**CNC machining centre for furniture panels**

**Who and why**
- For furniture and kitchen workshops that run the machine themselves, two shifts a day, and repair it with their own fitters.
- They want panels routed, drilled and grooved in one clamping.

**Work**
- Panels up to 2900 x 1100 x 80 mm and 260 kg, or two shorter ones side by side, held and released separately.
- One person positions panels up to 150 kg; heavier ones come by hoist.
- Loading from the front, with nothing standing in the way.
- Through cuts and profiling on all sides.
- Dowel holes in all four edges, from 16 mm panels, up to 25 mm below the top face.
- Hole rows at 32 mm pitch: six along the panel, or five across, in one stroke.
- Grooves in both directions.

**Performance**
- 70 m/min along the panel, 45 m/min across.
- Routing at 8 kW and up to 20,000 rpm.
- Seven tools on board, up to 6 kg each, changed automatically.
- Hole position within 0.2 mm.

**Must fit**
- HSK-F63 holders, 10 x 20 mm drill shanks, 125 mm saws with 30 mm bore.
- 400 V three-phase, 26 kW; air at 7 bar; the workshop's 250 mm extraction duct.
- Floor space 6.4 x 4.0 m including everything that moves; height 2.5 m.
- At most 3600 kg without the control cabinet. Cabinet, fence and safety mats stand apart.

**Environment and safety**
- Chips and fine dust everywhere.
- Emergency stop at both ends, to IEC 60204-1. A stop must not release the panel.

**Making it**
- 200 machines a year.
- We are a welding and machining shop. Our press brake takes 3 m, and we pay for moulds only where pieces run to thousands.

---

**What the panel asks of the layout**

The head must reach every edge of a 2900 x 1100 panel and get past it. A table that moves under a fixed head needs the panel's length twice, plus end stops, tool group and braking room: about 6.5 m, over the 6.4 allowed. A portal fits, but its front leg and rail stand where the operator loads. I choose a column running behind the bed, with a beam cantilevered over the panel. The price is bending in the beam and a tipping moment on the rails.

**Keeping the space under the panel free**

A flat table blocks through cuts and edge drilling. A horizontal drill head reaches 15 mm below its axis, so in the middle of a 16 mm edge it hangs 7 mm under the panel. The panel therefore lies on 13 vacuum pods, 100 high, on six extruded aluminium consoles that slide along two supported 25 mm shafts. At 0.85 bar, the 94 x 128 mm inside a pod's gasket holds about 1 kN. A 260 kg panel puts 200 N on each pod.

Left and right fields have their own vacuum valves, rear stops and end bar. Four rails, rising along a slant, lift the panel clear of the pods for sliding. Each is rated for 75 kg. A 32 bore cylinder would lift only 40, and two 130 kg panels side by side put 65 on each rail, so the bore is 50, with 1180 N. At 75 kg the panel takes 736 x cos 20° = 690 N along the slant, and the rail's weight and the friction at its pins an estimated 200 more. The rail bends most while a panel slides on and its weight stands on the front end, 0.6 m in front of the cylinder: 736 x 0.6 = 440 Nm, or 59 N/mm² in its 12 x 61 section, where the laminate bears about 100. The rounded corners of the rail's notches raise this by about half, so its fatigue must be worked out, or the rail thickened. Across the slant the two pins are only 752 x sin 20° = 257 mm apart, so one takes up to about 1.8 kN, 20 mm from the console. These 37 Nm do not lift the 24 mm foot of its bush while the M10 screw pulls with over 10 kN; tightened with 30 Nm, it pulls with about 15.

**Bed, column and beam**

A 5 m casting needs a pattern and a foundry; we weld. Five hollow sections, laser-cut bulkheads and end plates make the bed. Flat bars are welded on as rail seats and ground afterwards, because welding pulls the frame out of true.

The beam is a 200 x 280 x 10 section. With an estimated 360 kg of head at the front, it sags 3530 N x 1574³ / (3 x 210,000 x 1.02e8) = 0.2 mm, before the head's own tilt. Stiffness governs here, not strength.

Head and beam tip the saddle with about 7.2 kNm. Over rails 500 mm apart, shared by two blocks each, that is 7 kN per block. When the column brakes at 11 m/s², the head's 4 kN, 1.8 m in front of the rails, add 4 x 1.8 / 0.6 / 2 = 6 kN. Long size 35 blocks are listed with about 60 kN. Weight and pitching come on top, so their life in two shifts must still be worked out.

**Driving 4 m along the bed**

A 50 mm screw over 4.2 m whirls at 21.9 x 44 / 4200² x 1e7 = 546 rpm, even with both ends fixed. With a 40 lead, 70 m/min asks 1750. So X has a helical rack, its teeth facing down, away from chips.

The pinion moves 200 mm per turn, so its radius is 31.8. The rated 5.8 kN takes 185 Nm and the 12 kN peak 382 Nm; the 7:1 gearbox gives 300 and 480. The motor's 4.4 kW hold the rated force up to about 45 m/min; at 80 they leave 3.3 kN. Stopping an estimated 1050 kg from 80 m/min in 80 mm takes 1050 x 11.1 = 11.7 kN. That is close to the peak, and the motor's own inertia comes on top, so the controller holds X to the brief's 70 m/min, which takes 1050 x 8.5 = 8.9 kN. Before release the stop must be tested at that speed. The limit switch trips 90 mm before the buffer.

**Driving the head along the beam**

A 40 mm screw, 2412 between bearings, whirls at 15.1 x 34 / 2412² x 1e7 = 882 rpm. With a 40 lead, 45 m/min asks 1125. A 50 mm screw's nut flange, 85 across, does not enter the 75 mm between beam and carriage. An 80 lead runs at 625 rpm for 50 m/min, and a 3:1 gearbox restores the force: 11.5 x 3 x 0.97 x 0.9 x 2π / 0.08 = 2.4 kN, against 1.6 rated. The 4 kN peak puts 57 Nm through a 100 Nm coupling. The housing of the screw's front bearing is stepped down at its top: at full height it would meet the upper front rail block 3 mm past the limit switch, and the head needs 33 of the 40 mm there to brake.

**Two vertical slides from one set of pieces**

Router and drill block each hang on an aluminium slide with size 25 rails, a 25 x 10 screw and a 1:1 belt. The rated 6.2 kN takes 11 Nm of the motor's 11.5, which its 1.8 kW hold up to 15 m/min. Brakes hold the slides without power, and an air cylinder helps carry the drill block. But the brakes sit on the motors, so a torn belt drops a slide: before release each slide needs a spring-closed clamp on its rail. The 25 mm carriage plate alone is too limp for the drill unit's overhang, so two aluminium ribs are screwed behind it.

**Drilling at 32 mm**

A module 1 gear with 32 teeth has a 32 mm pitch circle, so gears on neighbouring spindles mesh directly. One milled housing holds twelve vertical spindles in an L, seven along and six across, three twin horizontal heads and a saw that swivels 90 degrees. Neighbours turn against each other, so drills come in both hands. Air pushes each spindle out 50 mm with 220 N. The 2.2 kW motor leaves about 310 W each for a row of seven.

**Tools that travel along**

A fixed magazine costs a trip along the bed at each change. A disc on the column has eight places, one kept free for the spindle's tool. Eight 6 kg tools at 200 mm radius have 1.9 kg m²; 40 Nm brings them to 180 deg/s in 0.15 s. Acetal forks hold the HSK groove, and steel springs press their fingers on, because acetal alone creeps.

**Which process where**

Most covers are laser-cut and folded. The front skin, 5 m long, exceeds the brake, so its edges are separate strips welded on. The head's slides and brackets are milled from 6061. Only the pod body, 2600 a year, earns a mould; it has 3 mm walls and 1 degree of draft. Rails, screws, gearboxes, spindle, cartridges, cylinders and pump are bought.

**Dust, cables and oil**

A hood with double strip curtains encloses the tools. Two 180 mm hoses lead to a plenum and the 250 mm spigot. The motor box, which holds the head's board, has open vents; these still need filters. Cables enter at two connectors behind the bed; those of column and head run through closed energy chains. A hand pump oils the rail blocks, ball nuts and pinion. Bed, trough, column and head each have an earth lug, since rail balls are no earth path.

**Building and repairing it**

The bed is welded, ground and painted, then gets rails, rack and guides. Consoles are built aside and slid on. Column and beam, welded as one, are bolted to the X blocks. The X drive goes in from behind, a jack screw raises its pinion into mesh, and four screws lock it. Carriage, slides and changer follow, then chains and hood. For repair, the glazing comes off with six screws, and a hatch opens the motor box.

**Check against the brief**

- Panel size: met. The tightest place is drilling the rear edge, with 28 mm left before the limit switch.
- 260 kg: met on the pods, with at most 0.15 N/mm² on their rubber pads, vacuum included. 150 kg by one person: lifting is met, even on two rails, with 75 kg each. Sliding isn't shown: at an assumed friction of 0.2 it takes 290 N, so the push must be measured, or the rails given rollers. Two 130 kg panels side by side: met, with 65 kg on each rail.
- Two panels, open front and grooves: met. Through cuts: met, but the cutter fitted cuts 55 mm deep, so an 80 mm panel needs a longer one.
- Edge holes: met. At 25 mm below the face, the idle vertical drills clear the panel by 5 mm; 30 is the limit.
- Hole rows: six across, met. Seven along, met up to 27 mm from the rear edge, where the limit switch stops the row; holes nearer the edge are drilled singly by the row across. Shelf holes usually stand at 37 mm, which leaves 10 mm before the switch. That sets the place of the rear stops, and the rear end of the lifting rails: 20 mm further back, the row would end at 47 mm.
- Speeds: across, the drive is rated for 50 m/min, but stopping an estimated 360 kg from there in 33 mm takes 3.8 of its 4 kN peak. Y must be held to 45, which takes 3.1, and the motor's inertia added to the sum. Along, the drive is rated for 80, but X is held to 70, with nothing to spare, and the stop test must still confirm that speed.
- Router: met, 9 kW and 24,000 rpm. Tools: number met, seven stored and one in the spindle. Whether the forks keep a 6 kg tool when X brakes, with 51 N on it, must be worked out.
- Hole position: to be tested. The drill tips give an estimated 0.3 mm per kN along X, and the long Y screw winds up. The beam's sag alone costs edge holes the 0.2 mm in height, so the control must correct Z along Y.
- Tool, air and duct interfaces: met. Power: the motors add up to 24.4 of the 26 kW without losses; which may run together must be worked out.
- Space: met, 5.8 x 3.6 m swept and 2.24 m high. Mass: met, about 3200 kg estimated.
- Emergency stop: planned as category 1 of IEC 60204-1, with buttons at both ends; drives brake, then lose torque, while the pump runs on and the valves keep the vacuum. Stopping distances to be tested.

Weak spots:
- Holding a slide when its belt tears: missed. Still to be worked out are a clamp that fits the 62 mm between the oil lines of the rail blocks and carries the slide, its air valve and hose, and how the control notices the torn belt. The model does not have these clamps yet.
- The Y nut needs a 63 mm body at this lead, which the supplier must confirm.
- The drill gears run at 12.6 m/s in grease; their temperature needs a test.

design.py (build123d, millimetres) builds the pieces and their assembly, and ends with product, the parts list, where each made piece names the folder of its shop programs. Its other words: bodies: what moves as one, the first standing still; joins: how the copies of a body hold; joints: a tree, each at 0 in the pose drawn; stops: copies that meet at the end of a range; couples: gears, screws, belts and cables; cables: drawn only; order: each copy with the way it comes from, and how far; show: about six seconds of the product at work; slings: cloth or cord fast to two bodies; carries: the load of its use; yearly: how many are made in a year; spec: the ratings, loads, sizes and flows of such a product; drives: what moves each axis; tools: tool points with their payload. Part 1 of 7:

FILE: design.py
"""Moving-cantilever CNC machining centre for wooden panels, with a pod-and-rail table."""

import math
from collections import defaultdict
from contextlib import contextmanager
from functools import cache

from build123d import *


RIGHT, LEFT, BACK, FRONT, UP, DOWN = (1, 0, 0), (-1, 0, 0), (0, 1, 0), (0, -1, 0), (0, 0, 1), (0, 0, -1)
PITCH = {3: 0.5, 4: 0.7, 5: 0.8, 6: 1, 8: 1.25, 10: 1.5, 12: 1.75, 16: 2, 24: 3, 30: 1.5}
CLEAR = {3: 3.4, 4: 4.5, 5: 5.5, 6: 6.6, 8: 9, 10: 11, 30: 30.5}
SINK = {5: 10, 6: 11, 8: 15, 10: 18}
CAP_HEAD = {3: 5.5, 4: 7, 5: 8.5, 6: 10, 8: 13, 10: 16, 12: 18}  # ISO 4762
BUTTON_HEAD = {4: (7.6, 2.2), 5: (9.5, 2.75), 6: (10.5, 3.3), 8: (14, 4.4), 10: (17.5, 5.5)}  # ISO 7380
CLINCH = {4: (5.4, 7.9, 2), 5: (6.4, 8.7, 2), 6: (8.7, 11, 4)}  # self-clinching nuts: hole, body, height
WASHERS = {"Skin": (6.4, 17, 3), "Glazing": (5.3, 15, 1), "Motor": (8.4, 16, 1.6), "Block": (8.4, 16, 1.6), "Pinion": (10.5, 50, 4), "Mount": (10.5, 25, 4), "Earth": (6.4, 11, 0.7)}  # bore, outside, thickness
WAYS = {"Round": (40, 40, 20), "Console": (32, 32, 16), "Oil": (8, 8, 4), "Trough": (110, 70, 15), "Column": (160, 40, 20), "Carriage": (160, 50, 25), "Box": (156, 100, 12)}  # for cables: long, wide, corner
SHEET, STOUT_SHEET, TAPPED_SHEET = 2, 3, 5
LEAD_IN, NIP = 0.5, 0.3  # a pair of bearings stands proud of its bore by the nip, so that the cover clamps it
TIGHT, VERY_TIGHT = 0.03, 0.044  # interference of what is pressed or shrunk on: ground in ground, and in an H7 bore
BOND_PLAY = 0.03  # of a ground seat that is bonded with retaining compound
EDGE_BREAK, FINGER_HOLE = 0.3, 25  # cut edges that a hand meets are broken, and so are the rims of holes from this size


def row(first, pitch, count):
    return [first + k * pitch for k in range(count)]


def centred(pitch, count):
    return row(-pitch * (count - 1) / 2, pitch, count)


def square(across, along):
    return [(u, v) for u in centred(across, 2) for v in centred(along, 2)]


def ring(diameter, count, first=45):
    return [(diameter / 2 * math.cos(math.radians(a)), diameter / 2 * math.sin(math.radians(a))) for a in row(first, 360 / count, count)]


X_RANGE, Y_RANGE, ROUTER_TRAVEL, DRILL_TRAVEL = (-1600, 2480), (-1295, 700), 325, 185  # from buffer to buffer
X_OVERRUN, Y_OVERRUN = 90, 40  # from limit switch to buffer: X brakes from full speed in 80 and Y in 33; 3900 and 1915 are left between the switches
TOOL_CHANGE_Y = Y_RANGE[1] - Y_OVERRUN - 20  # short of the limit switch, with room to teach it
QUILL_STROKE, STOP_STROKE = 50, 140
BAR_STROKE = 110  # raised, an end bar is level with the stop pins, so that its face meets a thin panel's edge
STROKES = {"Stop": STOP_STROKE, "Lift": STOP_STROKE, "Bar": BAR_STROKE}

# ---- Bought guides and drives, to their makers' sheets
# Profile rails: width, height, waist, hole pitch, screw, counterbore depth; block height, gap, width, length, steel length, holes along, across, thread depth
RAILS = {25: (23, 22, 16.6, 60, 6, 9, 40, 5.5, 48, 84, 58, 35, 35, 8),
         30: (28, 26, 20.5, 80, 8, 12, 45, 6, 60, 97.4, 70, 40, 40, 10),
         35: (34, 29, 25, 80, 8, 12, 55, 7.5, 70, 138.2, 105.8, 72, 50, 12)}
SHAFT_D, SHAFT_HEIGHT, BUSH_TOP, BUSH_LENGTH, SHAFT_HOLES, BUSH_HOLES = 25, 33, 27, 65, 35, 40  # SBR25 supported shaft
SERVO_130 = (130, 110, 145, 22, 58, 9)  # flange, pilot, bolt circle, shaft, shaft length, hole
SERVO_180 = (180, 114.3, 200, 35, 79, 13.5)
SERVO_FLANGE, SERVO_LENGTH = 12, {"X": 270, "Y": 175, "Z": 215}
GEARBOX_RATIO, GEARBOX_LENGTH, GEARBOX_FLANGE, GEARBOX_PILOT, GEARBOX_NOSE, GEARBOX_HOLES, GEARBOX_SHAFT, GEARBOX_KEY = 7, 190, 140, 110, 29, ring(165, 4), 40, 12
PINION_TEETH, PINION_LEAD, HELIX, RACK_MODULE, RACK_SECTION = 30, 200, 19.5283, 2, 24
PINION_R = PINION_LEAD / (2 * math.pi)
Y_SCREW_D, Y_LEAD, Y_NUT_D, Y_NUT_LENGTH, Y_NUT_FLANGE, Y_JOURNAL, Y_NECK = 40, 80, 63, 88, 14, 25, (32, 10)  # the long lead keeps the screw under its whirling speed
Y_GEARBOX_RATIO, Y_GEARBOX_D, Y_GEARBOX_LENGTH, Y_GEARBOX_ADAPTER, Y_GEARBOX_SHAFT = 3, 115, 145, 45, (25, 55)  # both its flanges have the servo's sizes
Y_GEARS_D, Y_GEARS_DEPTHS, Y_GEARBOX_HUB, Y_GEARBOX_PLAY = 80, (30, 65, 105), 40, 0.1  # from the output flange to the planet carrier, the sun and the clamp hub
Y_MOTOR_TURN, Y_MOTOR_THREAD = 45, 22  # the motor's adapter is turned, so that a straight driver passes it to the output flange's screws
Y_MOTOR_TAPS = [(x, y, -Y_GEARBOX_LENGTH) for x, y in ring(SERVO_130[2], 4, 45 + Y_MOTOR_TURN)]
Y_COUPLING_D = 66
Z_SCREW_D, Z_LEAD, Z_NUT_D, Z_NUT_LENGTH, Z_NUT_FLANGE, Z_JOURNAL = 25, 10, 40, 73, 12, 20
Y_NUT_HOLES, Z_NUT_HOLES = [hole for hole in ring(78, 12, 15) if abs(hole[0]) < 30], [(0, -25.5), (0, 25.5), *square(36, 36)]  # DIN 69051
Y_NUT_BOLTS = [hole for hole in Y_NUT_HOLES if abs(hole[0]) < 15]
Y_BEARING, Z_BEARING, IDLER_BEARING = (25, 52, 15), (20, 47, 14), (12, 28, 12)  # bore, outside, width
PULLEY_R, PULLEY_WIDTH, BELT_CENTRES = 23.3, 32, 150  # HTD 5M, 30 teeth, belt 450 x 25
CYLINDER_BORE, LIFT_BORE, CYLINDER_WALL, CYLINDER_NOSE, CYLINDER_ROD, ROD_OUT, CYLINDER_DEAD, ROD_THREAD = 32, 50, 3, 30, 20, 55, 140, 25
BUFFER = 30
FITTINGS = {"console vacuum": (16, 16, 11), "console air": (12, 8, 6), "main vacuum": (24, 22, 18), "main air": (12, 10, 7)}  # push-in: thread (x 1), tube, bore
FITTING_THREAD, MAIN_ELBOW, CONSOLE_ELBOW = 8, 20, 50  # the thread's length; how far an elbow's tube lies from its seat
DISTRIBUTOR, DISTRIBUTOR_SCREWS, OIL_LINE, OIL_WAY = (70, 30, 16), centred(50, 2), 4, WAYS["Oil"][0]  # for the central lubrication
HSK_TAPER, HSK_FLANGE, HSK_GROOVE = [(19, 0), (17.75, 25)], (63, 26), (55, 3.75, 18, 30)  # HSK-F63, DIN 69893; the groove: root diameter and width, depth of its middle, flank angle

# ---- Bed, in the machine's frame
BED_HALF, BED_DEPTH, FRAME_HALF, PLATE = 2500, 1200, 2488, 10
SKIN_Z, SKIN_LEDGE, SKIN_RETURN, NOSE_Y, SKIN_SCREW_Y = (20, 665), 48, 95, 6, 24
SKIN_END_SCREWS = [(70, 120), (70, 560)]
TABLE_BEAM, REAR_BEAM = (100, 200, 8, 16), (150, 250, 10, 20)  # wide, high, wall, corner
GUIDE_YS, REAR_Y, TABLE_TOP, REAR_TOP, FRAME_BOTTOM = (100, 780), 1125, 670, 730, 60
BULKHEAD_XS = (-1260, -420, 420, 1260)
FOOT_XS, FOOT_PLATE = (-2380, -1190, 0, 1190, 2380), (100, 60, 16)
WEB_Y, WEB = 1170, 8
GUIDE_SPAN, GUIDE_SEAT = (-1070, 2190), (70, 10)
GUIDE_X = sum(GUIDE_SPAN) / 2
GUIDE_SCREWS = [(x, y) for x in centred(200, 17) for y in centred(SHAFT_HOLES, 2)]
SLEEVE_XS, SLEEVE = (-1085, 2205), (20, 71)
X_RAIL_LENGTH, X_RAIL_ZS, X_SEAT = 4960, (160, 660), (70, 20)
X_RAIL_SCREWS = centred(RAILS[35][3], 62)
RACK_LENGTH, RACK_X, RACK_PITCH_Z, RACK_SCREW_Z, RACK_SEAT = 4200, 200, 520, 533, (30, 20)
RACK_SCREWS = centred(125, 34)
RACK_Y = BED_DEPTH + RACK_SEAT[1] + RACK_SECTION / 2
X_BUFFER_Z, X_BUFFER_OUT, BUFFER_POST, X_SWITCH_Z, CAM = 592, 87, (25, 64), 592, (120, 20, 12)
SLOPE_LENGTH, SLOPE_XS, SLOPE_SCREWS, SLOPE_SCREW_Z, SLOPE_FLOOR = 1820, (-311, 1510), centred(1200, 2), 508, 335
DECK_SPAN, DECK_Y, DECK_HEIGHT, DECK_LIP = (-2400, -1230), (105, 780), 20, 29
DECK_X = sum(DECK_SPAN) / 2
DECK_SCREWS = [(x, y) for x in centred(540, 3) for y in (DECK_Y[0] - 17, DECK_Y[1] + 17)]
GUARD_XS, GUARD_SCREWS, GUARD_SCREW_Y, GUARD_SLOT = centred(FRAME_HALF, 2), centred(1000, 3), 1160, 3  # the slot: between its centres
GAUGE_XS, COUPLING_XS, GAUGE_Z, GAUGE_D, GAUGE_SCREWS = (-187, 155), (-71, 39), 330, 92, ring(80, 3, 90)
REAR_STOP_XS, REAR_STOP_Y, STOP_SHOULDER, STOP_BRACKET, STOP_SCREWS = (-1170, -1050, 200, 725, 1570, 1970, 2105), 995, 750, 15, [(-25, 90), (25, 90)]
STOP_TIP, STOP_STUD = 25, (20, 8, 3)  # the stud: length of its M10, diameter and width of its relief
BAR_XS, BAR_YS, BAR_SPAN, BAR_SECTION = (-1110, 2235), (185, 650), (-190, 845), (95, 35)
FIELDS = {"left": REAR_STOP_XS[:3], "right": REAR_STOP_XS[3:]}  # the rear stops that rise together
BAR_TUBE, BAR_TUBE_SPAN, BAR_TUBE_OUT, BAR_PAD, BAR_PLATE = (60, 60, 8, 12), (60, 830), 55, 40, (120, 80, 12)
BAR_SHOULDER = TABLE_TOP + BAR_PAD + BAR_TUBE[1]
END_RAIL_X, END_RAIL_LENGTH, END_RAIL_POST, SMALL_TUBE = 2430, 720, (90, 86), (40, 40, 3, 6)
REGULATORS = [(-22, 36), (24, 62)]
SERVICE_BOX, SERVICE_AT = (100, 200, 268), (BED_HALF - SHEET, 250, 450)
SERVICE_SCREWS = [(y, z) for y in (-17, SERVICE_BOX[1] + 17) for z in (30, 190)]
AIR_UNIT_SCREWS, STOP_BUTTON_AT, PORT_YS, PORT_Z, PORT_D = [(60, 150), (140, 150)], (60, 222), (190, 310, 510), 550, WAYS["Round"][0]
LEFT_STOP_AT, LEFT_STOP_PANEL = (350, 625), (264, 70)  # the second emergency stop, on the left end plate
MAIN_XS, MAIN_LENGTH, MAIN_YS, MAIN_Z = (-500, 1220), 1660, {"air": 862, "vacuum": 918}, 500  # mains of the two fields
MAIN_TUBE, MAIN_PORTS, MAIN_INLET = (40, 40, 5, 7.5), centred(560, 3), -630
TRAY_X, TRAY_TOP, TRAY_THICK, PUMP_Y, PUMP_SCREWS, VALVES_Y, VALVE_SCREWS = -1950, 130, 6, 440, square(460, 300), 920, square(200, 60)
TROUGH_SPAN, TROUGH_WIDTH, TROUGH_ARM, TROUGH_ARM_XS, TROUGH_ARM_SPAN = (-2520, 235), 220, 40, (-2250, -1300, -350), (1060, 1975)
TROUGH_SCREW_YS, BED_EARTH_Y = centred(TROUGH_WIDTH - 36, 2), -160  # from the chain's middle
TROUGH_EARTH_AT = (-430, 25)  # on the front wall: from the connectors, and from the floor
X_CHAIN_Y, X_CHAIN_BEND, X_CHAIN_ENDS, X_CHAIN_TOP, X_CHAIN_WIDTH, CHAIN_DEPTH = 1860, -1715, (-260, -720), 870, 150, 55
CHAIN_TAB, CHAIN_SCREWS, CHAIN_WALL = 20, 110, 1.5
CONNECTOR_X, CONNECTOR_XS, CONNECTOR_Z, CONNECTOR_SCREWS, TROUGH_WALL = -110, (40, 210), 46, square(130, 32), 80
TERMINAL_X, TERMINAL_ROOM, TERMINAL_FLANGE, TERMINAL_GASKET, TERMINAL_GAP = 15, 370, 32, 3, 2.1  # the trough's closed end behind the connectors
TERMINAL_SCREWS = square(TERMINAL_ROOM + 42, 160)
CABLE_TRAY_X, CABLE_TRAY = 135, (126, 50)  # takes the bed's cables from the trough under the rear beam
TRAY_LANES = {"earth": (-46, 6), "pump": (-31, 13), "valves": (-13, 10), "air": (4, 10), "right stop": (20, 6), "left stop": (35, 6)}  # offset, diameter
X_LANES = {"x": (-62, 16), "changer": (-47, 10), "x switch": (-37, 5), "drill z": (-26, 13), "router z": (-11, 13), "spindle": (5, 16), "drill drive": (20, 11), "air": (33, 10),
           "control": (45, 10), "y": (59, 13), "earth": (69.5, 6)}  # offset in the chain, diameter

# ---- Consoles: x from a console's middle, y as on the machine, z from its underside
CONSOLE_XS, CONSOLE_Z, CONSOLE_Y, CONSOLE_WIDTH, CONSOLE_HEIGHT, CONSOLE_FLANK = (-960, -440, 180, 790, 1380, 1955), 750, (-450, 940), 130, 80, 58
LAND_X, LAND_ZS = 46, (14, 70)
CONSOLE_FOOT, BUSH_XS = (190, 120, 10), centred(112, 2)  # two ball bushes on each guide, with a clamp between them
FRONT_STOP_Y, VALVE_X, VALVE_D, VALVE_YS, INLET_X, INLET_Y = -60, 41, 9, row(-190, 120, 10), 45, 900
DUCT_YS, HANDLE_PORT_Z, FRONT_STOP_TURN = (-330, -105, 350, 880), 18, -30  # ways for the air lines
CONSOLE_PLATE, SELECTOR_AT, BUTTON_X = (205, 10), (-30, -85), -62
CONSOLE_VALVES, CONSOLE_VALVES_Y = (76, 50, 40), -415  # under the console, behind its plate
END_GASKET, END_GAP, CONSOLE_DUCT = 1, 0.8, (60, 64, 5)  # the gasket closes the vacuum duct, squeezed to the gap
LIFTER_SIDES = {1: 1, 3: -1, 4: 1, 6: -1}
LIFTER_SPAN, LIFTER_Z, LIFTER_X, LIFTER_THICK, LIFTER_PINS, LIFTER_SLANT = (-270, 955), (-35, 65), 78, 12, (-132, 620), 20
LIFTER_CYLINDER, LIFTER_BRACKET_YS, SHOE = (95, 320, -82), (265, 305), (24, 50, 20)
LIFT_BRACKET, SHOE_SINK = 5, 11
GUIDE_BUSH_D, GUIDE_WASHER = 16, (60, 6)
POD_YS = {1: (40,), 2: (40, 380), 3: (330, 720), 4: (390, 790), 5: (40, 465, 810), 6: (85, 485, 810)}
POD_HEIGHT, POD_BASE, POD_PLATE, POD_BODY, POD_RECESS, POD_SCREWS = 100, (141, 150, 22), (115, 160, 15), (86, 106, 67), 2, [(0, -36), (0, 36)]
POD_WALL, POD_GASKET, GASKET_WIDTH, GASKET_CORNER, GASKET_GROOVE, VACUUM_WAY = 3, (106, 140, 4), 6, 16, 2.7, 2.5
GATE_RELIEF = (24, 1)  # diameter, and depth in the wall of the base's recess: room for the stub of the body's gate, whichever way round it goes in
POD_PAD, POD_PAD_CORNER, POD_PAD_XS, POD_PAD_PROUD, TOUCH_VALVE = (34, 118, 3), 6, centred(54, 2), 0.5, 12  # the panel lies on two rubber pads
POD_MAGNET, MAGNET_XS = (6, 110, 4), (-VALVE_X, VALVE_X)  # one of the two lifts the ball of the valve under it, whichever way round the pod is set

# ---- Column: x from the beam's guide face, y from the saddle's front, z from the floor
BLOCK_SEAT, SADDLE_SHOULDER = 0.5, (8, 12)  # depth of the two seats that are ground across the saddle for the X blocks; the strip above the upper one
COLUMN_AT = (-403, BED_DEPTH + X_SEAT[1] + RAILS[35][6] - BLOCK_SEAT, 0)
SADDLE_X, SADDLE_Z, SADDLE_THICK, X_BLOCK_XS = (-417, 343), (100, 740), 25, (-337, 263)
PINION_X, PINION_Z, X_SWITCH_X = 153, RACK_PITCH_Z - PINION_R, 305
MOUNT_FLANGE, MOUNT_BOSS, MOUNT_WALL, MOUNT_SEAT, MOUNT_SCREWS = (250, 190), 170, 15, 3 - BLOCK_SEAT, square(214, 130)  # the gearbox's mount; the seat is the y of the gearbox's flange
MOUNT_DROP, JACK_BLOCK, JACK_GAP, JACK_Y = 6, (40, 25, 20), 13, 36  # let down by the drop, the pinion clears the rack's teeth
COLUMN_OIL_AT, SADDLE_OIL_X = (-37, 330), -240
COLUMN_WALL, COLUMN_TOP, COLUMN_BACK = 12, 1210, 705
GUSSET, GUSSET_ZS = (330, 275), (215, 700)
COLUMN_OUTLINE = [(SADDLE_THICK, 110), (325, 110), (COLUMN_BACK, 520), (COLUMN_BACK, COLUMN_TOP), (SADDLE_THICK, COLUMN_TOP)]
CHAIN_Y = X_CHAIN_Y - COLUMN_AT[1]
RISER_Z, RISER_SCREWS = (950, 1440), [(CHAIN_Y + y, z) for y in (-102, 102) for z in (990, 1170)]
OILER_SCREWS, EARTH_LANE, COLUMN_EARTH_Z = [(170, 1010), (250, 1010)], X_LANES["earth"][0], 912
CHANGER_X, CHANGER_ARM, CHANGER_ARM_Z, CHANGER_POST, CHANGER_SEAT = 311.5, (100, 100, 5, 10), 640, (88.9, 5), 915
ARM_END, CHANGER_SCREWS, DISC_SCREWS = 55, ring(106, 4), ring(40, 4)
DISC_Z, DISC_D, DISC_THICK, TOOL_R, TOOL_PLACES, FORK_THICK, FORK_SCREWS = 950, 324, 12, 200, 8, 8, [(-55, -15), (-55, 15)]
FORK_HALF, FORK_NOSE_X, FORK_TIP, FORK_SLOT_Y, FORK_PLAY = 38, 13, (23, 30), 22, 0.1  # the play is across the groove
SPRING_WIRE, SPRING_X, SPRING_R, SPRING_LEG, SPRING_SLANT, SPRING_FREE = 3, -64, 8, 70, 2, 11  # the fork's spring; each leg is bent 11 deg further than it sits
SPRING_GROOVE = (SPRING_WIRE + 1, SPRING_WIRE - 0.1)  # wide, deep: the fork's screws clamp the wire on the disc
COVER_R, COVER_Z, COVER_SKIRT, COVER_GAP, TONGUE_Y, TONGUE = 250, 1075, 75, 170, 55, (160, 120)
COVER_RIB_YS, COVER_SCREWS = [TONGUE_Y + y for y in centred(70, 2)], [(TONGUE_Y + y, 100) for y in (-55, -15, 15, 55)]

# ---- Beam: from its free end, on the guide face, at half height
BEAM_AT, BEAM, BEAM_LENGTH = (COLUMN_AT[0], -535, 1362), (200, 280, 10, 15), 2565
Y_SEAT, Y_RAIL_ZS, Y_RAIL_LENGTH, Y_RAIL_Y = (40, 30), (-105, 105), 2440, 1227
Y_RAIL_SCREWS = centred(RAILS[30][3], 31)
Y_SCREW_X, Y_SCREW_Z, Y_THREAD = 37.5, 30, (45, 2435)
Y_HOUSING_HEIGHT, Y_FLOAT_SCREWS, Y_FIXED_SCREWS, Y_COVER_SCREWS = 70, (-38, 37), (-75, 38), square(48, 48)
Y_FLOAT_Y, Y_FLOAT_SIZE, Y_FIXED_SPAN, Y_FIXED_ZS, SHIM = 33, (30, 98), (-7, 30), (-100, 49), 1
BEAM_NOSE, BEAM_TAIL = (56, 6), (110, 20)  # end plates: how far they stand past the guide face, and how thick
Y_BUFFER_Z, Y_SWITCH_Z = -46, -60
Y_CHAIN_X, Y_CHAIN_WIDTH, Y_CHAIN_BEND, Y_CHAIN_R, Y_CHAIN_ENDS, Y_CHAIN_SAG = -522.5, 175, -360, 215, (420, 400), 8  # on the machine; long enough to clear the motor box at the front buffer

# ---- Head: x from the carriage plate's face, y from the hood's front, z from its rim
HEAD_AT = (BEAM_AT[0] + Y_SEAT[1] + RAILS[30][6] + 25, 130, 1145)
CARRIAGE_THICK, CARRIAGE_Y, CARRIAGE_TOP = 25, (40, 1065), 735
BEAM_Z = BEAM_AT[2] - HEAD_AT[2]
Y_BLOCK_YS, Y_NUT_Y, Y_NUT_SCREWS, Y_SWITCH_Y = (690, 1010), 900, [(856, -40), (856, 40)], 720
HEAD_ON_BEAM = HEAD_AT[1] - BEAM_AT[1]
LUG, LUG_SCREWS, LUG_BUFFER = (36, 44, 20), (-14, 14), 19
Y_LUG_YS = (-Y_RANGE[0] - HEAD_ON_BEAM + BUFFER + LUG[2] / 2, Y_THREAD[1] + Y_FIXED_SPAN[0] - Y_RANGE[1] - HEAD_ON_BEAM - BUFFER - LUG[2] / 2)
DRILL_Y, ROUTER_Y = 280, 870
CHANGER_Y = HEAD_AT[1] + ROUTER_Y + TOOL_CHANGE_Y + TOOL_R - COLUMN_AT[1]
RIBS, RIB_HEIGHT, RIB_SPAN = {"Upper": (100, 402), "Lower": (60, 38)}, 60, (150, 1020)  # depth and z of two bars behind the plate, which carry the drill unit's overhang
RIB_SCREW_YS = (220, 290, *row(430, 100, 6), 1005)
HEAD_OIL_AT, HEAD_OIL_FEED, SLIDE_OIL_Z = (850, 165), (-37, 780), 322
Z_RAIL_YS, Z_RAIL_LENGTH, Z_RAIL_Z, Z_SWITCH_AT = (-100, 100), 660, 375, (62, 696)
Z_RAIL_SCREWS = centred(RAILS[25][3], 11)
BALANCE_AT, BALANCE_SCREWS, BALANCE_STROKE, BALANCE_RESERVE = (233, 95, 229), (-39, 19), 200, 7
BOX_DEPTH, BOX_Y, BOX_Z, BOX_TOP = 284, (195, 1030), (445, 823), 6  # its front stands back from the Y chain's bend
HATCH_Y, HATCH_Z, HATCH_LAP, HEAD_EARTH_AT, CARRIAGE_WAY_AT = (228, 980), (478, 788), 22, (430, 490), (575, 660)
HATCH_SCREWS = [(y, z) for y in (HATCH_Y[0] - 11, sum(HATCH_Y) / 2, HATCH_Y[1] + 11) for z in (HATCH_Z[0] - 11, HATCH_Z[1] + 11)]
BOX_SCREWS = [(y, z) for y in (BOX_Y[0] - 17, BOX_Y[1] + 17) for z in (480, 700)]
BOARD, BOARD_AT, BOARD_SCREWS, STANDOFF = (160, 100, 1.6), (575, 540), square(148, 88), 10
TERMINALS = {"cabinet": (10, 38), "spindle": (-43, 38), "valves": (52, -38), "drill switch": (22, -38), "y switch": (-8, -38), "router switch": (-38, -38)}
HOOD_X, HOOD_DEPTH, HOOD_HEIGHT, HOOD_ROUND, POST_RETURN = (-27, 683), 1125, 875, 35, 110
WINDOW_X, WINDOW_Z, SILL_DEPTH = 153, (60, 690), 1070
POST_SCREWS, SILL_SCREWS, WALL_SCREWS, ROOF_SCREWS = [(88, z) for z in (62, 430, 700)], [(52, 47), (72, 47)], (110, 400, 690), [(100, 1090), (490, 1090)]
GLASS, GLASS_X, GLASS_Y, GLASS_TOP, GLASS_ROUND = 5, (155, 674), (20, 980), 688, 20
GLASS_SCREW_X, GLASS_SCREW_Y, GLASS_SCREW_ZS = 169, 962, (100, 375, 650)
CURTAIN_Z, CURTAIN_THICK, CURTAIN_SCREW_Z, STRIP = (-203, 37), 2, 20, 32.5
END_CURTAIN, SIDE_CURTAIN, END_CURTAIN_X, SIDE_CURTAIN_Y, SILL_RETURN = 650, 1040, 342, 536, 82
END_CURTAIN_SCREWS, SIDE_CURTAIN_SCREWS, CLAMP_STRIP = centred(280, 3), centred(220, 5), (4, 24)  # the strip: thick, high
HOSE_D, COLLAR, HOSES = 180, 40, {"drill": (543, 188, 275), "router": (528, 725, 465)}  # middle, and top of the chute
CHUTE_BASE, DRILL_CHUTE, ROUTER_CHUTE_X, ROUTER_CHUTE_Y = 145, (438, 648, 60, 310), (358, 553, 408, 648), (605, 845)
PLENUM_X, PLENUM_Y, PLENUM_Z = (323, 663), (70, 850), 735
SPIGOT_AT, SPIGOT_D, SPIGOT_HEIGHT, SPIGOT_FLANGE = (453, 590), 250, 70, (320, 6)
Z_CHAIN_OFFSET, Z_CHAIN_R, Z_CHAIN_SECTION, Z_CHAIN_TOPS = 170, 97.5, (90, 45), {"drill": 1055, "router": 1090}
Z_CHAIN_FOOT, Z_CHAIN_SCREWS = 740, centred(60, 2)  # the fixed ends lie in the motor box, 65 or more under the bends at full stroke
CHAIN_GUIDE, CHAIN_GUIDE_FOOT = 100, 26

# ---- Z slides: from the middle of the lower edge of the slide's face
SLIDE_AT, SLIDE, Z_BLOCK_ZS, SLIDE_SCREWS = (80, 285), (40, 260, 420), (150, 370), [(y, z) for y in (-88, 88) for z in (40, 260)]
Z_SCREW_X, Z_NUT_Z, Z_NUT_SCREWS, Z_THREAD, Z_BUFFER_Y = -50, (345, 385), [(-28, 365), (28, 365)], (-30, 457 + NIP), 52
Z_NUT_FACE = -17  # the floor of the pocket in which the nut's bracket is keyed
TOP_PLATE_X, TOP_PLATE_Z, MOTOR_SEAT_Z, PULLEY_Z, Z_COVER_SCREWS, TOP_SCREW_YS = (-275, -12), (450, 485), 470, 497, square(44, 44), (-45, 45)
ARM_SCREWS, ARM_THICK, ARM_TAB_Z, Z_CHAIN_END = [(52, 395), (62, 362)], 6, 480, 500
ADAPTER, SPINDLE_SIZE, SPINDLE_NOSE_Z, SPINDLE_SCREWS = (60, 210, 300), 143, -130, [(y, z) for y in (-40, 40) for z in (30, 130, 230)]
BRACKET_THICK, BLOCK_AT = 20, (56, -112, -230)

# ---- Drill block: from the corner spindle, on the housing's underside
GRID, GEAR_TEETH, GEAR_MODULE, GEAR_Z, GEAR_BORE, GEAR_KEYWAY, GEAR_BACKLASH = 32, 32, 1, (87, 97), 12, (4, 7.8, 0.5), 0.1
VERTICALS = [(i, 0) for i in range(7)] + [(0, j) for j in range(1, 6)]
HORIZONTALS, SAW_NODE, MOTOR_NODE = {(4, 3): 90, (4, 4): 90, (8, 5): 0}, (4, 7), (6, 5)
IDLER_SEAT, JOURNAL = IDLER_BEARING[1] - 0.01, GEAR_BORE + 0.01  # N7 and m5
GEAR_SEAT, AIR_INLET_THREAD = JOURNAL - TIGHT, 12
IDLERS, GREASE_NODE = [(4, 1), (4, 2), (4, 5), (4, 6), (5, 5), (7, 5)], (4, 1)
CARTRIDGES = [*VERTICALS, *HORIZONTALS, SAW_NODE]
BLOCK_X, BLOCK_Y, BLOCK_HEIGHT, CHAMBER_FLOOR, LID_THICK, CARTRIDGE_D = (-36, 286), (-36, 254), 100, 84, 12, 28
BLOCK_SCREWS = [(y, z) for y in (16, 80, 144, 208) for z in (25, 62)]
LID_SCREWS = [(-24, 242), (40, 242), (274, 242), (278, 24), (30, 28), (158, 28), (16, -27), (144, -27), (278, -27)]
LID_DOWELS, DOWEL, DOWEL_DEPTH = [(250, -15), (8, 220)], (8, 24), 14
DOWEL_SEAT, DOWEL_SLIP = DOWEL[0] - 0.02, DOWEL[0] + 0.02
DOWEL_SLOT = (DOWEL[0] + 2, DOWEL[0] + 0.05)  # long, wide: the first dowel places the lid, and the second, in a slot that points at it, keeps it from turning
DRILL_MOTOR_SCREWS, ISLAND_AT, ISLAND_SCREWS = square(92, 92), (215, 62), [(-48, 0), (48, 0)]
HEAD_AXIS_Z, SAW_AXIS_Z, SAW_D, SAW_THICK, SAW_FACE, SAW_ROOM, SAW_SCREWS = -72, -28, 125, 3.2, 26, 38, ring(48, 4)


# ==== Features. Each adds to, or cuts from, the part that is being built.

def facing(point, way):
    """A place at the point whose z runs along the way."""
    return Location(Plane(point, z_dir=way))


def block(x, y, z, mode=Mode.ADD):
    with Locations((sum(x) / 2, sum(y) / 2, sum(z) / 2)):
        Box(abs(x[1] - x[0]), abs(y[1] - y[0]), abs(z[1] - z[0]), mode=mode)


def span(size, middle=0):
    return middle - size / 2, middle + size / 2


def rods(d, length, points, way=UP, mode=Mode.ADD):
    with Locations(*[facing(point, way) for point in points]):
        Cylinder(d / 2, length, align=(Align.CENTER, Align.CENTER, Align.MIN), mode=mode)


def holes(d, depth, points, way=DOWN):
    rods(d, depth, points, way, Mode.SUBTRACT)


def blind_taps(d, depth, points, way=DOWN):
    """The thread at its major diameter, and the core hole three pitches deeper."""
    holes(d, depth, points, way)
    holes(d - PITCH[d], depth + 3 * PITCH[d], points, way)


def counterbores(d, depth, sink, points, way=DOWN):
    holes(CLEAR[d], depth, points, way)
    holes(SINK[d], sink, points, way)


def across(axis, at):
    """The sketch plane square to an axis: (y, z) across X, (x, z) across Y, (x, y) across Z."""
    return {"X": Plane.YZ.offset(at), "Y": Plane.XZ.offset(-at), "Z": Plane.XY.offset(at)}[axis]


def pull(axis, ends, sketch, mode=Mode.ADD, at=Location()):
    """Extrudes a flat sketch along an axis from one end to the other."""
    start = at * across(axis, ends[0]).location
    way = (at * Pos({"X": RIGHT, "Y": BACK, "Z": UP}[axis])).position - at.position
    extrude(start * sketch, amount=ends[1] - ends[0], dir=way, mode=mode)


def outline(corners):
    """A polygon; a corner (u, v, r) is rounded."""
    with BuildSketch() as sketch:
        Polygon(*[corner[:2] for corner in corners], align=None)
        for corner in corners:
            if len(corner) > 2:
                fillet(sketch.vertices().sort_by_distance((*corner[:2], 0))[0], corner[2])
    return sketch.sketch


def rounded(u, v, radius):
    with BuildSketch() as sketch:
        with Locations((sum(u) / 2, sum(v) / 2)):
            RectangleRounded(u[1] - u[0], v[1] - v[0], radius)
    return sketch.sketch


def slot(start, end, width):
    with BuildSketch() as sketch:
        SlotCenterPoint(((start[0] + end[0]) / 2, (start[1] + end[1]) / 2), end, width)
    return sketch.sketch


def cable_way(name, u=0, v=0, grown=0):
    long, wide, corner = WAYS[name]
    with BuildSketch() as sketch, Locations((u, v)):
        if 2 * corner < wide:
            RectangleRounded(long + 2 * grown, wide + 2 * grown, corner + grown)
        elif long > wide:
            SlotOverall(long + 2 * grown, wide + 2 * grown)
        else:
            Circle(corner + grown)
    return sketch.sketch


def folded(line, thick, radius=None):
    """The section of a sheet folded along a line of corners, with the metal on the line's left."""
    inside, points = radius or thick, [Vector(*corner) for corner in line]
    ways = [(b - a).normalized() for a, b in zip(points, points[1:])]
    lefts = [Vector(-way.Y, way.X) for way in ways]
    near, far = [line[0]], [tuple(points[0] + lefts[0] * thick)[:2]]
    for k, point in enumerate(points[1:-1]):
        turns_left = ways[k].cross(ways[k + 1]).Z > 0
        mitre = (lefts[k] + lefts[k + 1]) * (thick / (1 + lefts[k].dot(lefts[k + 1])))
        near.append((point.X, point.Y, inside + thick * turns_left))
        far.append((point.X + mitre.X, point.Y + mitre.Y, inside + thick * (not turns_left)))
    return outline([*near, line[-1], tuple(points[-1] + lefts[-1] * thick)[:2], *far[::-1]])


def hollow(section):
    wide, high, wall, corner = section
    with BuildSketch() as sketch:
        RectangleRounded(wide, high, corner)
        RectangleRounded(wide - 2 * wall, high - 2 * wall, corner - wall, mode=Mode.SUBTRACT)
    return sketch.sketch


def turned(profile, mode=Mode.ADD):
    """Revolves (radius, z) corners about Z."""
    revolve(Plane.XZ.location * outline(profile), Axis.Z, mode=mode)


def sleeve(bore, outside, ends, lead=LEAD_IN):
    r, big, (low, high) = bore / 2, outside / 2, ends
    turned([(r + lead, low), (big - lead, low), (big, low + lead), (big, high - lead), (big - lead, high), (r + lead, high), (r, high - lead), (r, low + lead)])


def lead_ins(d, points, way=DOWN):
    """The chamfer at the mouth of a bore."""
    with Locations(*[facing(point, way) for point in points]):
        Cone(d / 2 + LEAD_IN, d / 2, LEAD_IN, align=(Align.CENTER, Align.CENTER, Align.MIN), mode=Mode.SUBTRACT)


def break_edges(sheet, thick):
    """Chamfers both edges of the faces that are cut through the sheet so far; round holes only where a finger goes in."""
    is_across = lambda edge: edge.geom_type == GeomType.LINE and abs(edge.length - thick) < 0.01
    is_wide = lambda face: face.geom_type == GeomType.CYLINDER and any(edge.is_closed and 2 * edge.radius >= FINGER_HOLE for edge in face.edges())
    cut = [face for face in sheet.faces() if len(face.edges().filter_by(is_across)) + is_wide(face) > 1]
    chamfer([edge for face in cut for edge in face.edges() if not is_across(edge)], EDGE_BREAK)


def break_ends(bar, axis):
    """Chamfers the outline of both sawn ends."""
    ends = bar.faces().sort_by(axis)
    chamfer(ends[0].outer_wire().edges() + ends[-1].outer_wire().edges(), EDGE_BREAK)


def hexagon(flats):
    with BuildSketch() as sketch:
        RegularPolygon(flats / 2, 6, major_radius=False)
    return sketch.sketch


def involute_gear(module, teeth, backlash, pressure=20, depth_module=None):
    """A wheel's section, with a tooth on +x."""
    high, angle = depth_module or module, math.radians(pressure)
    pitch = module * teeth / 2
    base, root, tip = pitch * math.cos(angle), pitch - 1.25 * high, pitch + high
    unwound = lambda r: math.tan(math.acos(min(base / r, 1))) - math.acos(min(base / r, 1))
    half = lambda r: (math.pi * module / 2 - backlash) / (2 * pitch) + unwound(pitch) - unwound(r)
    polar = lambda r, a: (r * math.cos(a), r * math.sin(a))
    edges = []
    for middle in row(0, 2 * math.pi / teeth, teeth):
        up, down = ([polar(r, middle + side * half(r)) for r in (root, pitch - 0.2 * high, tip)] for side in (-1, 1))
        following = polar(root, middle + 2 * math.pi / teeth - half(root))
        edges += [Edge.make_three_point_arc(*up), Edge.make_line(up[2], down[2]), Edge.make_three_point_arc(*down[::-1]), Edge.make_line(down[0], following)]
    return Face(Wire(edges))


def nodes(grid_places, z):
    return [(i * GRID, j * GRID, z) for i, j in grid_places]


# ==== The bed's weldment. Long members lie along x about their own middle.

TABLE_BEAM_Z, REAR_BEAM_Z = TABLE_TOP - TABLE_BEAM[1] / 2, REAR_TOP - REAR_BEAM[1] / 2
TROUGH_Y = (GUIDE_YS[0] + TABLE_BEAM[0] / 2, GUIDE_YS[1] - TABLE_BEAM[0] / 2)


def bed_beam(section):
    pull("X", span(2 * FRAME_HALF), hollow(section))
    holes(9, section[2], [(FRAME_HALF - 300, 0, -section[1] / 2)], UP)  # vent


def table_beam(y, inward):
    """A beam under a console guide, with the threads for a chip slope, the deck and the end bars' tubes."""
    wide, high, wall, _ = TABLE_BEAM
    bed_beam(TABLE_BEAM)
    holes(6, wall, [(at + x, inward * wide / 2, SLOPE_SCREW_Z - TABLE_BEAM_Z) for at in SLOPE_XS for x in SLOPE_SCREWS], (0, -inward, 0))
    holes(6, wall, [(DECK_X + x, at - y, high / 2) for x, at in DECK_SCREWS if abs(at - y) < wide])
    holes(8, wall, [(x + side * BAR_TUBE_OUT, 0, high / 2) for x, side in zip(BAR_XS, (-1, 1))])


@cache
def make_front_beam():
    with BuildPart() as beam:
        table_beam(GUIDE_YS[0], 1)
    return beam.part


@cache
def make_middle_beam():
    with BuildPart() as beam:
        table_beam(GUIDE_YS[1], -1)
    return beam.part


@cache
def make_rear_beam():
    with BuildPart() as beam:
        bed_beam(REAR_BEAM)
        top, wall = REAR_BEAM[1] / 2, REAR_BEAM[2]
        holes(8, wall, [(at + x, REAR_STOP_Y + y - REAR_Y, top) for at in REAR_STOP_XS for x, y in STOP_SCREWS])
        holes(6, wall, [(at + x, GUARD_SCREW_Y - REAR_Y, top) for at in GUARD_XS for x in GUARD_SCREWS])
    return beam.part


@cache
def make_front_floor_beam():
    with BuildPart() as beam:
        bed_beam(TABLE_BEAM)
        holes(18, TABLE_BEAM[2], [(x, 0, -TABLE_BEAM[1] / 2) for x in FOOT_XS], UP)
    return beam.part


@cache
def make_rear_floor_beam():
    with BuildPart() as beam:
        bed_beam(REAR_BEAM)
        holes(18, REAR_BEAM[2], [(x, 0, -REAR_BEAM[1] / 2) for x in FOOT_XS], UP)
    return beam.part


@cache
def make_bulkhead():
    """Notched for the five beams; its nose carries the skin."""
    front, middle = (span(TABLE_BEAM[0] + 1, y) for y in GUIDE_YS)
    rear, under, nose = REAR_Y - REAR_BEAM[0] / 2 - 0.5, TABLE_TOP - TABLE_BEAM[1], SKIN_Z[1] - SHEET
    front_sill, rear_sill, shelf = FRAME_BOTTOM + TABLE_BEAM[1], FRAME_BOTTOM + REAR_BEAM[1], REAR_TOP - REAR_BEAM[1]
    with BuildPart() as plate:
        pull("X", span(PLATE), outline([
            (NOSE_Y, SKIN_Z[0] + 4), (front[0], SKIN_Z[0] + 4), (front[0], front_sill), (front[1], front_sill), (front[1], FRAME_BOTTOM),
            (rear, FRAME_BOTTOM), (rear, rear_sill), (WEB_Y, rear_sill), (WEB_Y, shelf), (rear + 0.5, shelf), (rear + 0.5, shelf + 150), (rear - 15, shelf + 150), (rear - 45,
                    shelf), (middle[1], shelf), (middle[1], under),
            (middle[0], under), (middle[0], under - 15), (545, SLOPE_FLOOR - 15, 20), (335, SLOPE_FLOOR - 15, 20), (front[1], under - 15),
            (front[1], under), (front[0], under), (front[0], nose), (NOSE_Y, nose)]))
        pull("X", span(PLATE), slot((300, 190), (900, 190), 130), Mode.SUBTRACT)  # way for hoses
        blind_taps(6, 12, [(0, SKIN_SCREW_Y, nose)])
        break_edges(plate, PLATE)
    return plate.part


@cache
def make_bed_end_plate():
    rear, nose = REAR_Y - REAR_BEAM[0] / 2, SKIN_Z[1] - SHEET
    with BuildPart() as plate:
        pull("X", span(PLATE), outline([(NOSE_Y, SKIN_Z[0] + 4), (BED_DEPTH, SKIN_Z[0] + 4), (BED_DEPTH, REAR_TOP, REAR_BEAM[3]), (rear, REAR_TOP, REAR_BEAM[3]),
                                        (rear, TABLE_TOP, 5), (50, TABLE_TOP), (50, nose), (NOSE_Y, nose)]))
        holes(6, PLATE, [(PLATE / 2, y, z) for y, z in SKIN_END_SCREWS], LEFT)
        holes(6, PLATE, [(PLATE / 2, SERVICE_AT[1] + y, SERVICE_AT[2] + z) for y, z in SERVICE_SCREWS], LEFT)
        holes(PORT_D, PLATE, [(PLATE / 2, y, PORT_Z) for y in PORT_YS], LEFT)  # for the air hoses and the stop button's cable
        holes(PORT_D, PLATE, [(PLATE / 2, *LEFT_STOP_AT)], LEFT)
        break_edges(plate, PLATE)
    return plate.part


@cache
def make_rear_web():
    with BuildPart() as web:
        Box(2 * FRAME_HALF, WEB, REAR_TOP - FRAME_BOTTOM - 2 * REAR_BEAM[1])
    return web.part


def seat_bar(length, section, d, points):
    """A flat bar on z = 0, ground on top, with a row of threads."""
    block(span(length), span(section[0]), (0, section[1]))
    holes(d, section[1], [(x, y, section[1]) for x, y in points])


@cache
def make_x_rail_seat():
    with BuildPart() as seat:
        seat_bar(X_RAIL_LENGTH, X_SEAT, 8, [(x, 0) for x in X_RAIL_SCREWS])
        break_ends(seat, Axis.X)
    return seat.part


@cache
def make_rack_seat():
    with BuildPart() as seat:
        seat_bar(RACK_LENGTH, RACK_SEAT, 6, [(x, 0) for x in RACK_SCREWS])
    return seat.part


@cache
def make_guide_seat():
    with BuildPart() as seat:
        seat_bar(2 * (SLEEVE_XS[1] + 20 - GUIDE_X), GUIDE_SEAT, 6, GUIDE_SCREWS)
        holes(8, GUIDE_SEAT[1], [(x - GUIDE_X, 0, GUIDE_SEAT[1]) for x in SLEEVE_XS])
    return seat.part


@cache
def make_foot_plate():
    with BuildPart() as plate:
        pull("Z", (0, FOOT_PLATE[2]), rounded(span(FOOT_PLATE[0]), span(FOOT_PLATE[1]), 5))
        holes(16, FOOT_PLATE[2], [(0, 0, 0)], UP)
    return plate.part


@cache
def make_buffer_post():
    thick, half = BUFFER_POST[0], BUFFER_POST[1] / 2
    with BuildPart() as post:
        pull("X", (0, thick), outline([(0, -half), (X_BUFFER_OUT + 23, -half, 5), (X_BUFFER_OUT + 23, half, 5), (0, half)]))
        holes(8, thick, [(0, X_BUFFER_OUT, 0)], RIGHT)
    return post.part


@cache
def make_limit_cam():
    with BuildPart() as cam:
        block(span(CAM[0]), span(CAM[1]), (0, CAM[2]))
    return cam.part


@cache
def make_pump_tray():
    front, rear = TROUGH_Y[0], REAR_Y - REAR_BEAM[0] / 2
    with BuildPart() as tray:
        pull("X", span(800), folded([(rear, -50), (rear, 0), (front, 0), (front, -50)], TRAY_THICK))
        holes(CLEAR[10], TRAY_THICK, [(x, PUMP_Y + y, 0) for x, y in PUMP_SCREWS])
        holes(6, TRAY_THICK, [(x, VALVES_Y + y, 0) for x, y in VALVE_SCREWS])
        break_edges(tray, TRAY_THICK)
    return tray.part


def main_tube(medium):
    pull("X", span(MAIN_LENGTH), hollow(MAIN_TUBE))
    holes(FITTINGS["console " + medium][0], MAIN_TUBE[2], [(x, 0, MAIN_TUBE[1] / 2) for x in MAIN_PORTS])
    holes(FITTINGS["main " + medium][0], MAIN_TUBE[2], [(MAIN_INLET, 0, -MAIN_TUBE[1] / 2)], UP)


@cache
def make_supply_main():
    with BuildPart() as main:
        main_tube("air")
    return main.part


@cache
def make_vacuum_main():
    with BuildPart() as main:
        main_tube("vacuum")
    return main.part


@cache
def make_main_cap():
    """Welded tight all round: the air mains hold 7 bar."""
    wide, high, wall, _ = MAIN_TUBE
    with BuildPart() as cap:
        pull("X", span(wall), rounded(span(wide - wall), span(high - wall), wall))
    return cap.part


@cache
def make_trough_arm():
    with BuildPart() as arm:
        block(span(TROUGH_ARM), (TROUGH_ARM_SPAN[0] - X_CHAIN_Y, TROUGH_ARM_SPAN[1] - X_CHAIN_Y), (-TROUGH_ARM, 0))
        break_ends(arm, Axis.Y)
        blind_taps(6, 14, [(0, y, 0) for y in (*TROUGH_SCREW_YS, BED_EARTH_Y)])
    return arm.part


@cache
def make_end_rail_post():
    with BuildPart() as post:
        block(span(END_RAIL_POST[0]), span(PLATE), (0, END_RAIL_POST[1]))
        holes(16, PLATE, [(x, -PLATE / 2, z) for x, z in REGULATORS], BACK)
    return post.part


@cache
def make_end_rail():
    with BuildPart() as rail:
        pull("Y", span(END_RAIL_LENGTH), hollow(SMALL_TUBE))
    return rail.part


# ==== The bed's sheet metal and fittings

@cache
def make_front_skin():
    with BuildPart() as skin:
        block(span(2 * BED_HALF), (0, SHEET), SKIN_Z)  # too large for the brake: its edges are welded on and ground flush
        break_edges(skin, SHEET)
        holes(66, SHEET, [(x, 0, GAUGE_Z) for x in GAUGE_XS], BACK)
        holes(CLEAR[4], SHEET, [(x + u, 0, GAUGE_Z + v) for x in GAUGE_XS for u, v in GAUGE_SCREWS], BACK)
        holes(16.5, SHEET, [(x, 0, GAUGE_Z) for x in COUPLING_XS], BACK)
    return skin.part


@cache
def make_skin_ledge():
    with BuildPart() as ledge:
        block(span(2 * (BED_HALF - SHEET)), (SHEET, SKIN_LEDGE), (0, SHEET))
        break_edges(ledge, SHEET)
        holes(9, SHEET, [(x, SKIN_SCREW_Y, SHEET) for x in BULKHEAD_XS])
        chamfer(ledge.edges().filter_by(GeomType.CIRCLE), EDGE_BREAK)  # in the lower ledge they stay open
    return ledge.part

@cache
def make_skin_return():
    with BuildPart() as strip:
        block(span(SHEET), (SHEET, SKIN_RETURN), SKIN_Z)
        holes(CLEAR[6], SHEET, [(SHEET / 2, y, z) for y, z in SKIN_END_SCREWS], LEFT)
        break_edges(strip, SHEET)
    return strip.part


@cache
def make_chip_slope():
    """From the beam's face down to the middle of the trough."""
    half = (TROUGH_Y[1] - TROUGH_Y[0]) / 2 - 1
    with BuildPart() as slope:
        pull("X", span(SLOPE_LENGTH), folded([(0, 22), (0, -26), (190, SLOPE_FLOOR - SLOPE_SCREW_Z), (half, SLOPE_FLOOR - SLOPE_SCREW_Z)], SHEET))
        holes(CLEAR[6], SHEET, [(x, 0, 0) for x in SLOPE_SCREWS], BACK)
        break_edges(slope, SHEET)
    return slope.part


@cache
def make_deck_cover():
    (front, rear), top = DECK_Y, DECK_HEIGHT - SHEET
    with BuildPart() as deck:
        pull("X", span(DECK_SPAN[1] - DECK_SPAN[0]), folded([(front - DECK_LIP, 0), (front + SHEET, 0), (front + SHEET, top), (rear - SHEET, top), (rear - SHEET, 0), (rear + DECK_LIP, 0)], SHEET))
        break_edges(deck, SHEET)
        holes(CLEAR[6], SHEET, [(x, y, SHEET) for x, y in DECK_SCREWS])
    return deck.part


@cache
def make_rail_guard():
    """Keeps the chips off the upper X rail. The middle screw places it, and the outer ones stand in slots."""
    with BuildPart() as guard:
        pull("X", span(FRAME_HALF - 1), folded([(-16, 0), (100, 0), (100, -26)], SHEET))
        break_edges(guard, SHEET)
        holes(CLEAR[6], SHEET, [(GUARD_SCREWS[1], 0, SHEET)])
        for at in GUARD_SCREWS[::2]:
            pull("Z", (0, SHEET), slot(*[(x, 0) for x in span(GUARD_SLOT, at)], CLEAR[6]), Mode.SUBTRACT)
    return guard.part


@cache
def make_chain_trough():
    half = TROUGH_WIDTH / 2
    with BuildPart() as trough:
        pull("X", (TROUGH_SPAN[0] - CONNECTOR_X, TROUGH_SPAN[1] - CONNECTOR_X), folded([(-half, TROUGH_WALL), (-half, 0), (half, 0), (half, TROUGH_WALL)], STOUT_SHEET))
        break_edges(trough, STOUT_SHEET)
        holes(CLEAR[6], STOUT_SHEET, [(x - CONNECTOR_X, y, 0) for x in TROUGH_ARM_XS for y in TROUGH_SCREW_YS], UP)
        holes(CLINCH[6][0], STOUT_SHEET, [(X_CHAIN_ENDS[0] + CHAIN_TAB - CONNECTOR_X, y, 0) for y in centred(CHAIN_SCREWS, 2)], UP)
        holes(CLINCH[6][0], STOUT_SHEET, [(TROUGH_EARTH_AT[0], -half, TROUGH_EARTH_AT[1])], BACK)
        pull("Z", (0, STOUT_SHEET), cable_way("Trough", CABLE_TRAY_X - CONNECTOR_X), Mode.SUBTRACT)
        for at in CONNECTOR_XS:
            pull("Y", (half - STOUT_SHEET, half), rounded(span(108, at), span(35, CONNECTOR_Z), 4), Mode.SUBTRACT)  # cut-out of a size 24 B housing
            holes(CLINCH[4][0], STOUT_SHEET, [(at + x, half, CONNECTOR_Z + z) for x, z in CONNECTOR_SCREWS], FRONT)
    return trough.part


def terminal_wall():
    """Stands across the trough, with a flange outward for the lid; x = 0 is its inner face."""
    half, t = TROUGH_WIDTH / 2 - STOUT_SHEET, STOUT_SHEET
    pull("Y", span(2 * half), folded([(TERMINAL_FLANGE, TROUGH_WALL), (0, TROUGH_WALL), (0, t)], t))
    pull("X", (0, TERMINAL_FLANGE), outline([(-half, t, t), (half, t, t), (half, TROUGH_WALL), (-half, TROUGH_WALL)]), Mode.INTERSECT)
    holes(CLINCH[5][0], t, [(x - TERMINAL_ROOM / 2, y, TROUGH_WALL) for x, y in TERMINAL_SCREWS if x > 0])


@cache
def make_terminal_end_wall():
    with BuildPart() as wall:
        terminal_wall()
    return wall.part


@cache
def make_terminal_entry_wall():
    with BuildPart() as wall:
        terminal_wall()
        pull("X", (0, STOUT_SHEET), cable_way("Column", 0, STOUT_SHEET + CHAIN_DEPTH / 2), Mode.SUBTRACT)
    return wall.part


TERMINAL_LID, TERMINAL_WINDOW = (TERMINAL_ROOM + 2 * TERMINAL_FLANGE, TROUGH_WIDTH, 3), (TERMINAL_ROOM, TROUGH_WIDTH - 16, 5)  # long, wide, corner


def terminal_cover(thick):
    pull("Z", (0, thick), rounded(*map(span, TERMINAL_LID[:2]), TERMINAL_LID[2]))
    holes(CLEAR[5], thick, [(x, y, thick) for x, y in TERMINAL_SCREWS])


@cache
def make_terminal_lid():
    with BuildPart() as lid:
        terminal_cover(STOUT_SHEET)
        break_edges(lid, STOUT_SHEET)
    return lid.part


@cache
def make_terminal_gasket():
    with BuildPart() as gasket:
        terminal_cover(TERMINAL_GASKET)
        pull("Z", (0, TERMINAL_GASKET), rounded(*map(span, TERMINAL_WINDOW[:2]), TERMINAL_WINDOW[2]), Mode.SUBTRACT)
    return gasket.part


@cache
def make_cable_tray():
    half, deep = CABLE_TRAY[0] / 2, CABLE_TRAY[1]
    with BuildPart() as tray:
        pull("Y", TROUGH_ARM_SPAN, folded([(-half, 0), (-half, -deep), (half, -deep), (half, 0)], STOUT_SHEET))
        break_edges(tray, STOUT_SHEET)
    return tray.part


LEFT_STOP_SCREWS = [(SERVICE_AT[1] + y - LEFT_STOP_AT[0], SERVICE_AT[2] + z - LEFT_STOP_AT[1]) for y, z in SERVICE_SCREWS[1::2]]


@cache
def make_stop_button_panel():
    with BuildPart() as panel:
        pull("X", (-SHEET, 0), rounded(*map(span, LEFT_STOP_PANEL), 6))
        holes(22.4, SHEET, [(0, 0, 0)], LEFT)
        holes(CLEAR[6], SHEET, [(0, y, z) for y, z in LEFT_STOP_SCREWS], LEFT)
    return panel.part


@cache
def make_service_box():
    deep, wide, high = SERVICE_BOX
    with BuildPart() as box:
        pull("Z", (0, high), folded([(SHEET, -30), (SHEET, 0), (deep, 0), (deep, wide), (SHEET, wide), (SHEET, wide + 30)], SHEET))
        holes(CLEAR[6], SHEET, [(0, y, z) for y, z in SERVICE_SCREWS], RIGHT)
        holes(CLEAR[5], SHEET, [(deep, y, z) for y, z in AIR_UNIT_SCREWS], LEFT)
        holes(22.4, SHEET, [(deep, *STOP_BUTTON_AT)], LEFT)
        break_edges(box, SHEET)
    return box.part


@cache
def make_service_lid():
    with BuildPart() as lid:
        pull("Z", (0, SHEET), rounded((0, SERVICE_BOX[0]), (0, SERVICE_BOX[1]), 2 * SHEET))
    return lid.part


@cache
def make_stop_sleeve():
    with BuildPart() as part:
        sleeve(CLEAR[8], SLEEVE[0], (0, SLEEVE[1]))
    return part.part


@cache
def make_stop_bracket():
    """Holds a rear stop's cylinder in front of the rear beam; z = 0 is the cylinder's shoulder."""
    foot = REAR_TOP - STOP_SHOULDER
    with BuildPart() as bracket:
        pull("Z", (0, STOP_BRACKET), rounded(span(90), (-30, 115), 6))
        pull("Z", (foot, 0), outline([(-45, 60), (45, 60), (45, 115, 6), (-45, 115, 6)]))
        holes(CLEAR[CYLINDER_NOSE], STOP_BRACKET, [(0, 0, STOP_BRACKET)])
        counterbores(8, STOP_BRACKET - foot, 10, [(x, y, STOP_BRACKET) for x, y in STOP_SCREWS])
    return bracket.part


@cache
def make_stop_tip():
    r, (long, relief, wide) = CYLINDER_ROD / 2, STOP_STUD
    with BuildPart() as tip:
        turned([(0, -wide - long), (4, -wide - long), (5, 1 - wide - long), (5, -wide), (relief / 2, -wide), (relief / 2, 0), (r, 0), (r, STOP_TIP - 2), (r - 2, STOP_TIP), (0, STOP_TIP)])
    return tip.part


@cache
def make_bar_tube():
    half, wall = BAR_TUBE[1] / 2, BAR_TUBE[2]
    with BuildPart() as tube:
        pull("Y", BAR_TUBE_SPAN, hollow(BAR_TUBE))
        holes(8, wall, [(0, at + y, half) for at in BAR_YS for y in centred(50, 2)])
        holes(SINK[8], wall, [(0, y, half) for y in GUIDE_YS])  # way for the screw and its key
        holes(CLEAR[8], wall, [(0, y, -half) for y in GUIDE_YS], UP)
    return tube.part


@cache
def make_bar_pad():
    with BuildPart() as pad:
        block(span(BAR_TUBE[0]), span(BAR_PAD), (0, BAR_PAD))
        holes(CLEAR[8], BAR_PAD, [(0, 0, BAR_PAD)])
    return pad.part


@cache
def make_bar_plate():
    long, wide, thick = BAR_PLATE
    with BuildPart() as plate:
        pull("Z", (0, thick), rounded((-35, long - 35), span(wide), 6))
        holes(CLEAR[CYLINDER_NOSE], thick, [(0, 0, thick)])
        holes(CLEAR[8], thick, [(BAR_TUBE_OUT, y, thick) for y in centred(50, 2)])
    return plate.part


@cache
def make_end_bar():
    wide, high = BAR_SECTION
    with BuildPart() as bar:
        pull("Y", BAR_SPAN, rounded(span(wide), (0, high), 3))
        break_ends(bar, Axis.Y)
        counterbores(10, high, 11, [(0, y, high) for y in BAR_YS])
    return bar.part


# ==== Consoles, lifting rails and pods

def console_duct():
    """For the stop pin and the air lines"""
    wide, high, corner = CONSOLE_DUCT
    return rounded(span(wide), span(high, sum(LAND_ZS) / 2), corner)


def console_section():
    half, flank, top = CONSOLE_WIDTH / 2, CONSOLE_FLANK, CONSOLE_HEIGHT
    side = [(flank, 0, 1), (flank, 27, 1), (62, 29, 1), (62, 46, 1), (59, 48, 1), (59, 52, 1), (half, 54, 1), (half, top, 7)]
    with BuildSketch() as section:
        add(outline(side + [(-x, z, r) for x, z, r in side[::-1]]))
        add(console_duct(), mode=Mode.SUBTRACT)
        for x in (-INLET_X, INLET_X):
            add(rounded(span(20, x), (30, 62), 4), mode=Mode.SUBTRACT)  # the right one is the vacuum duct
    return section.sketch
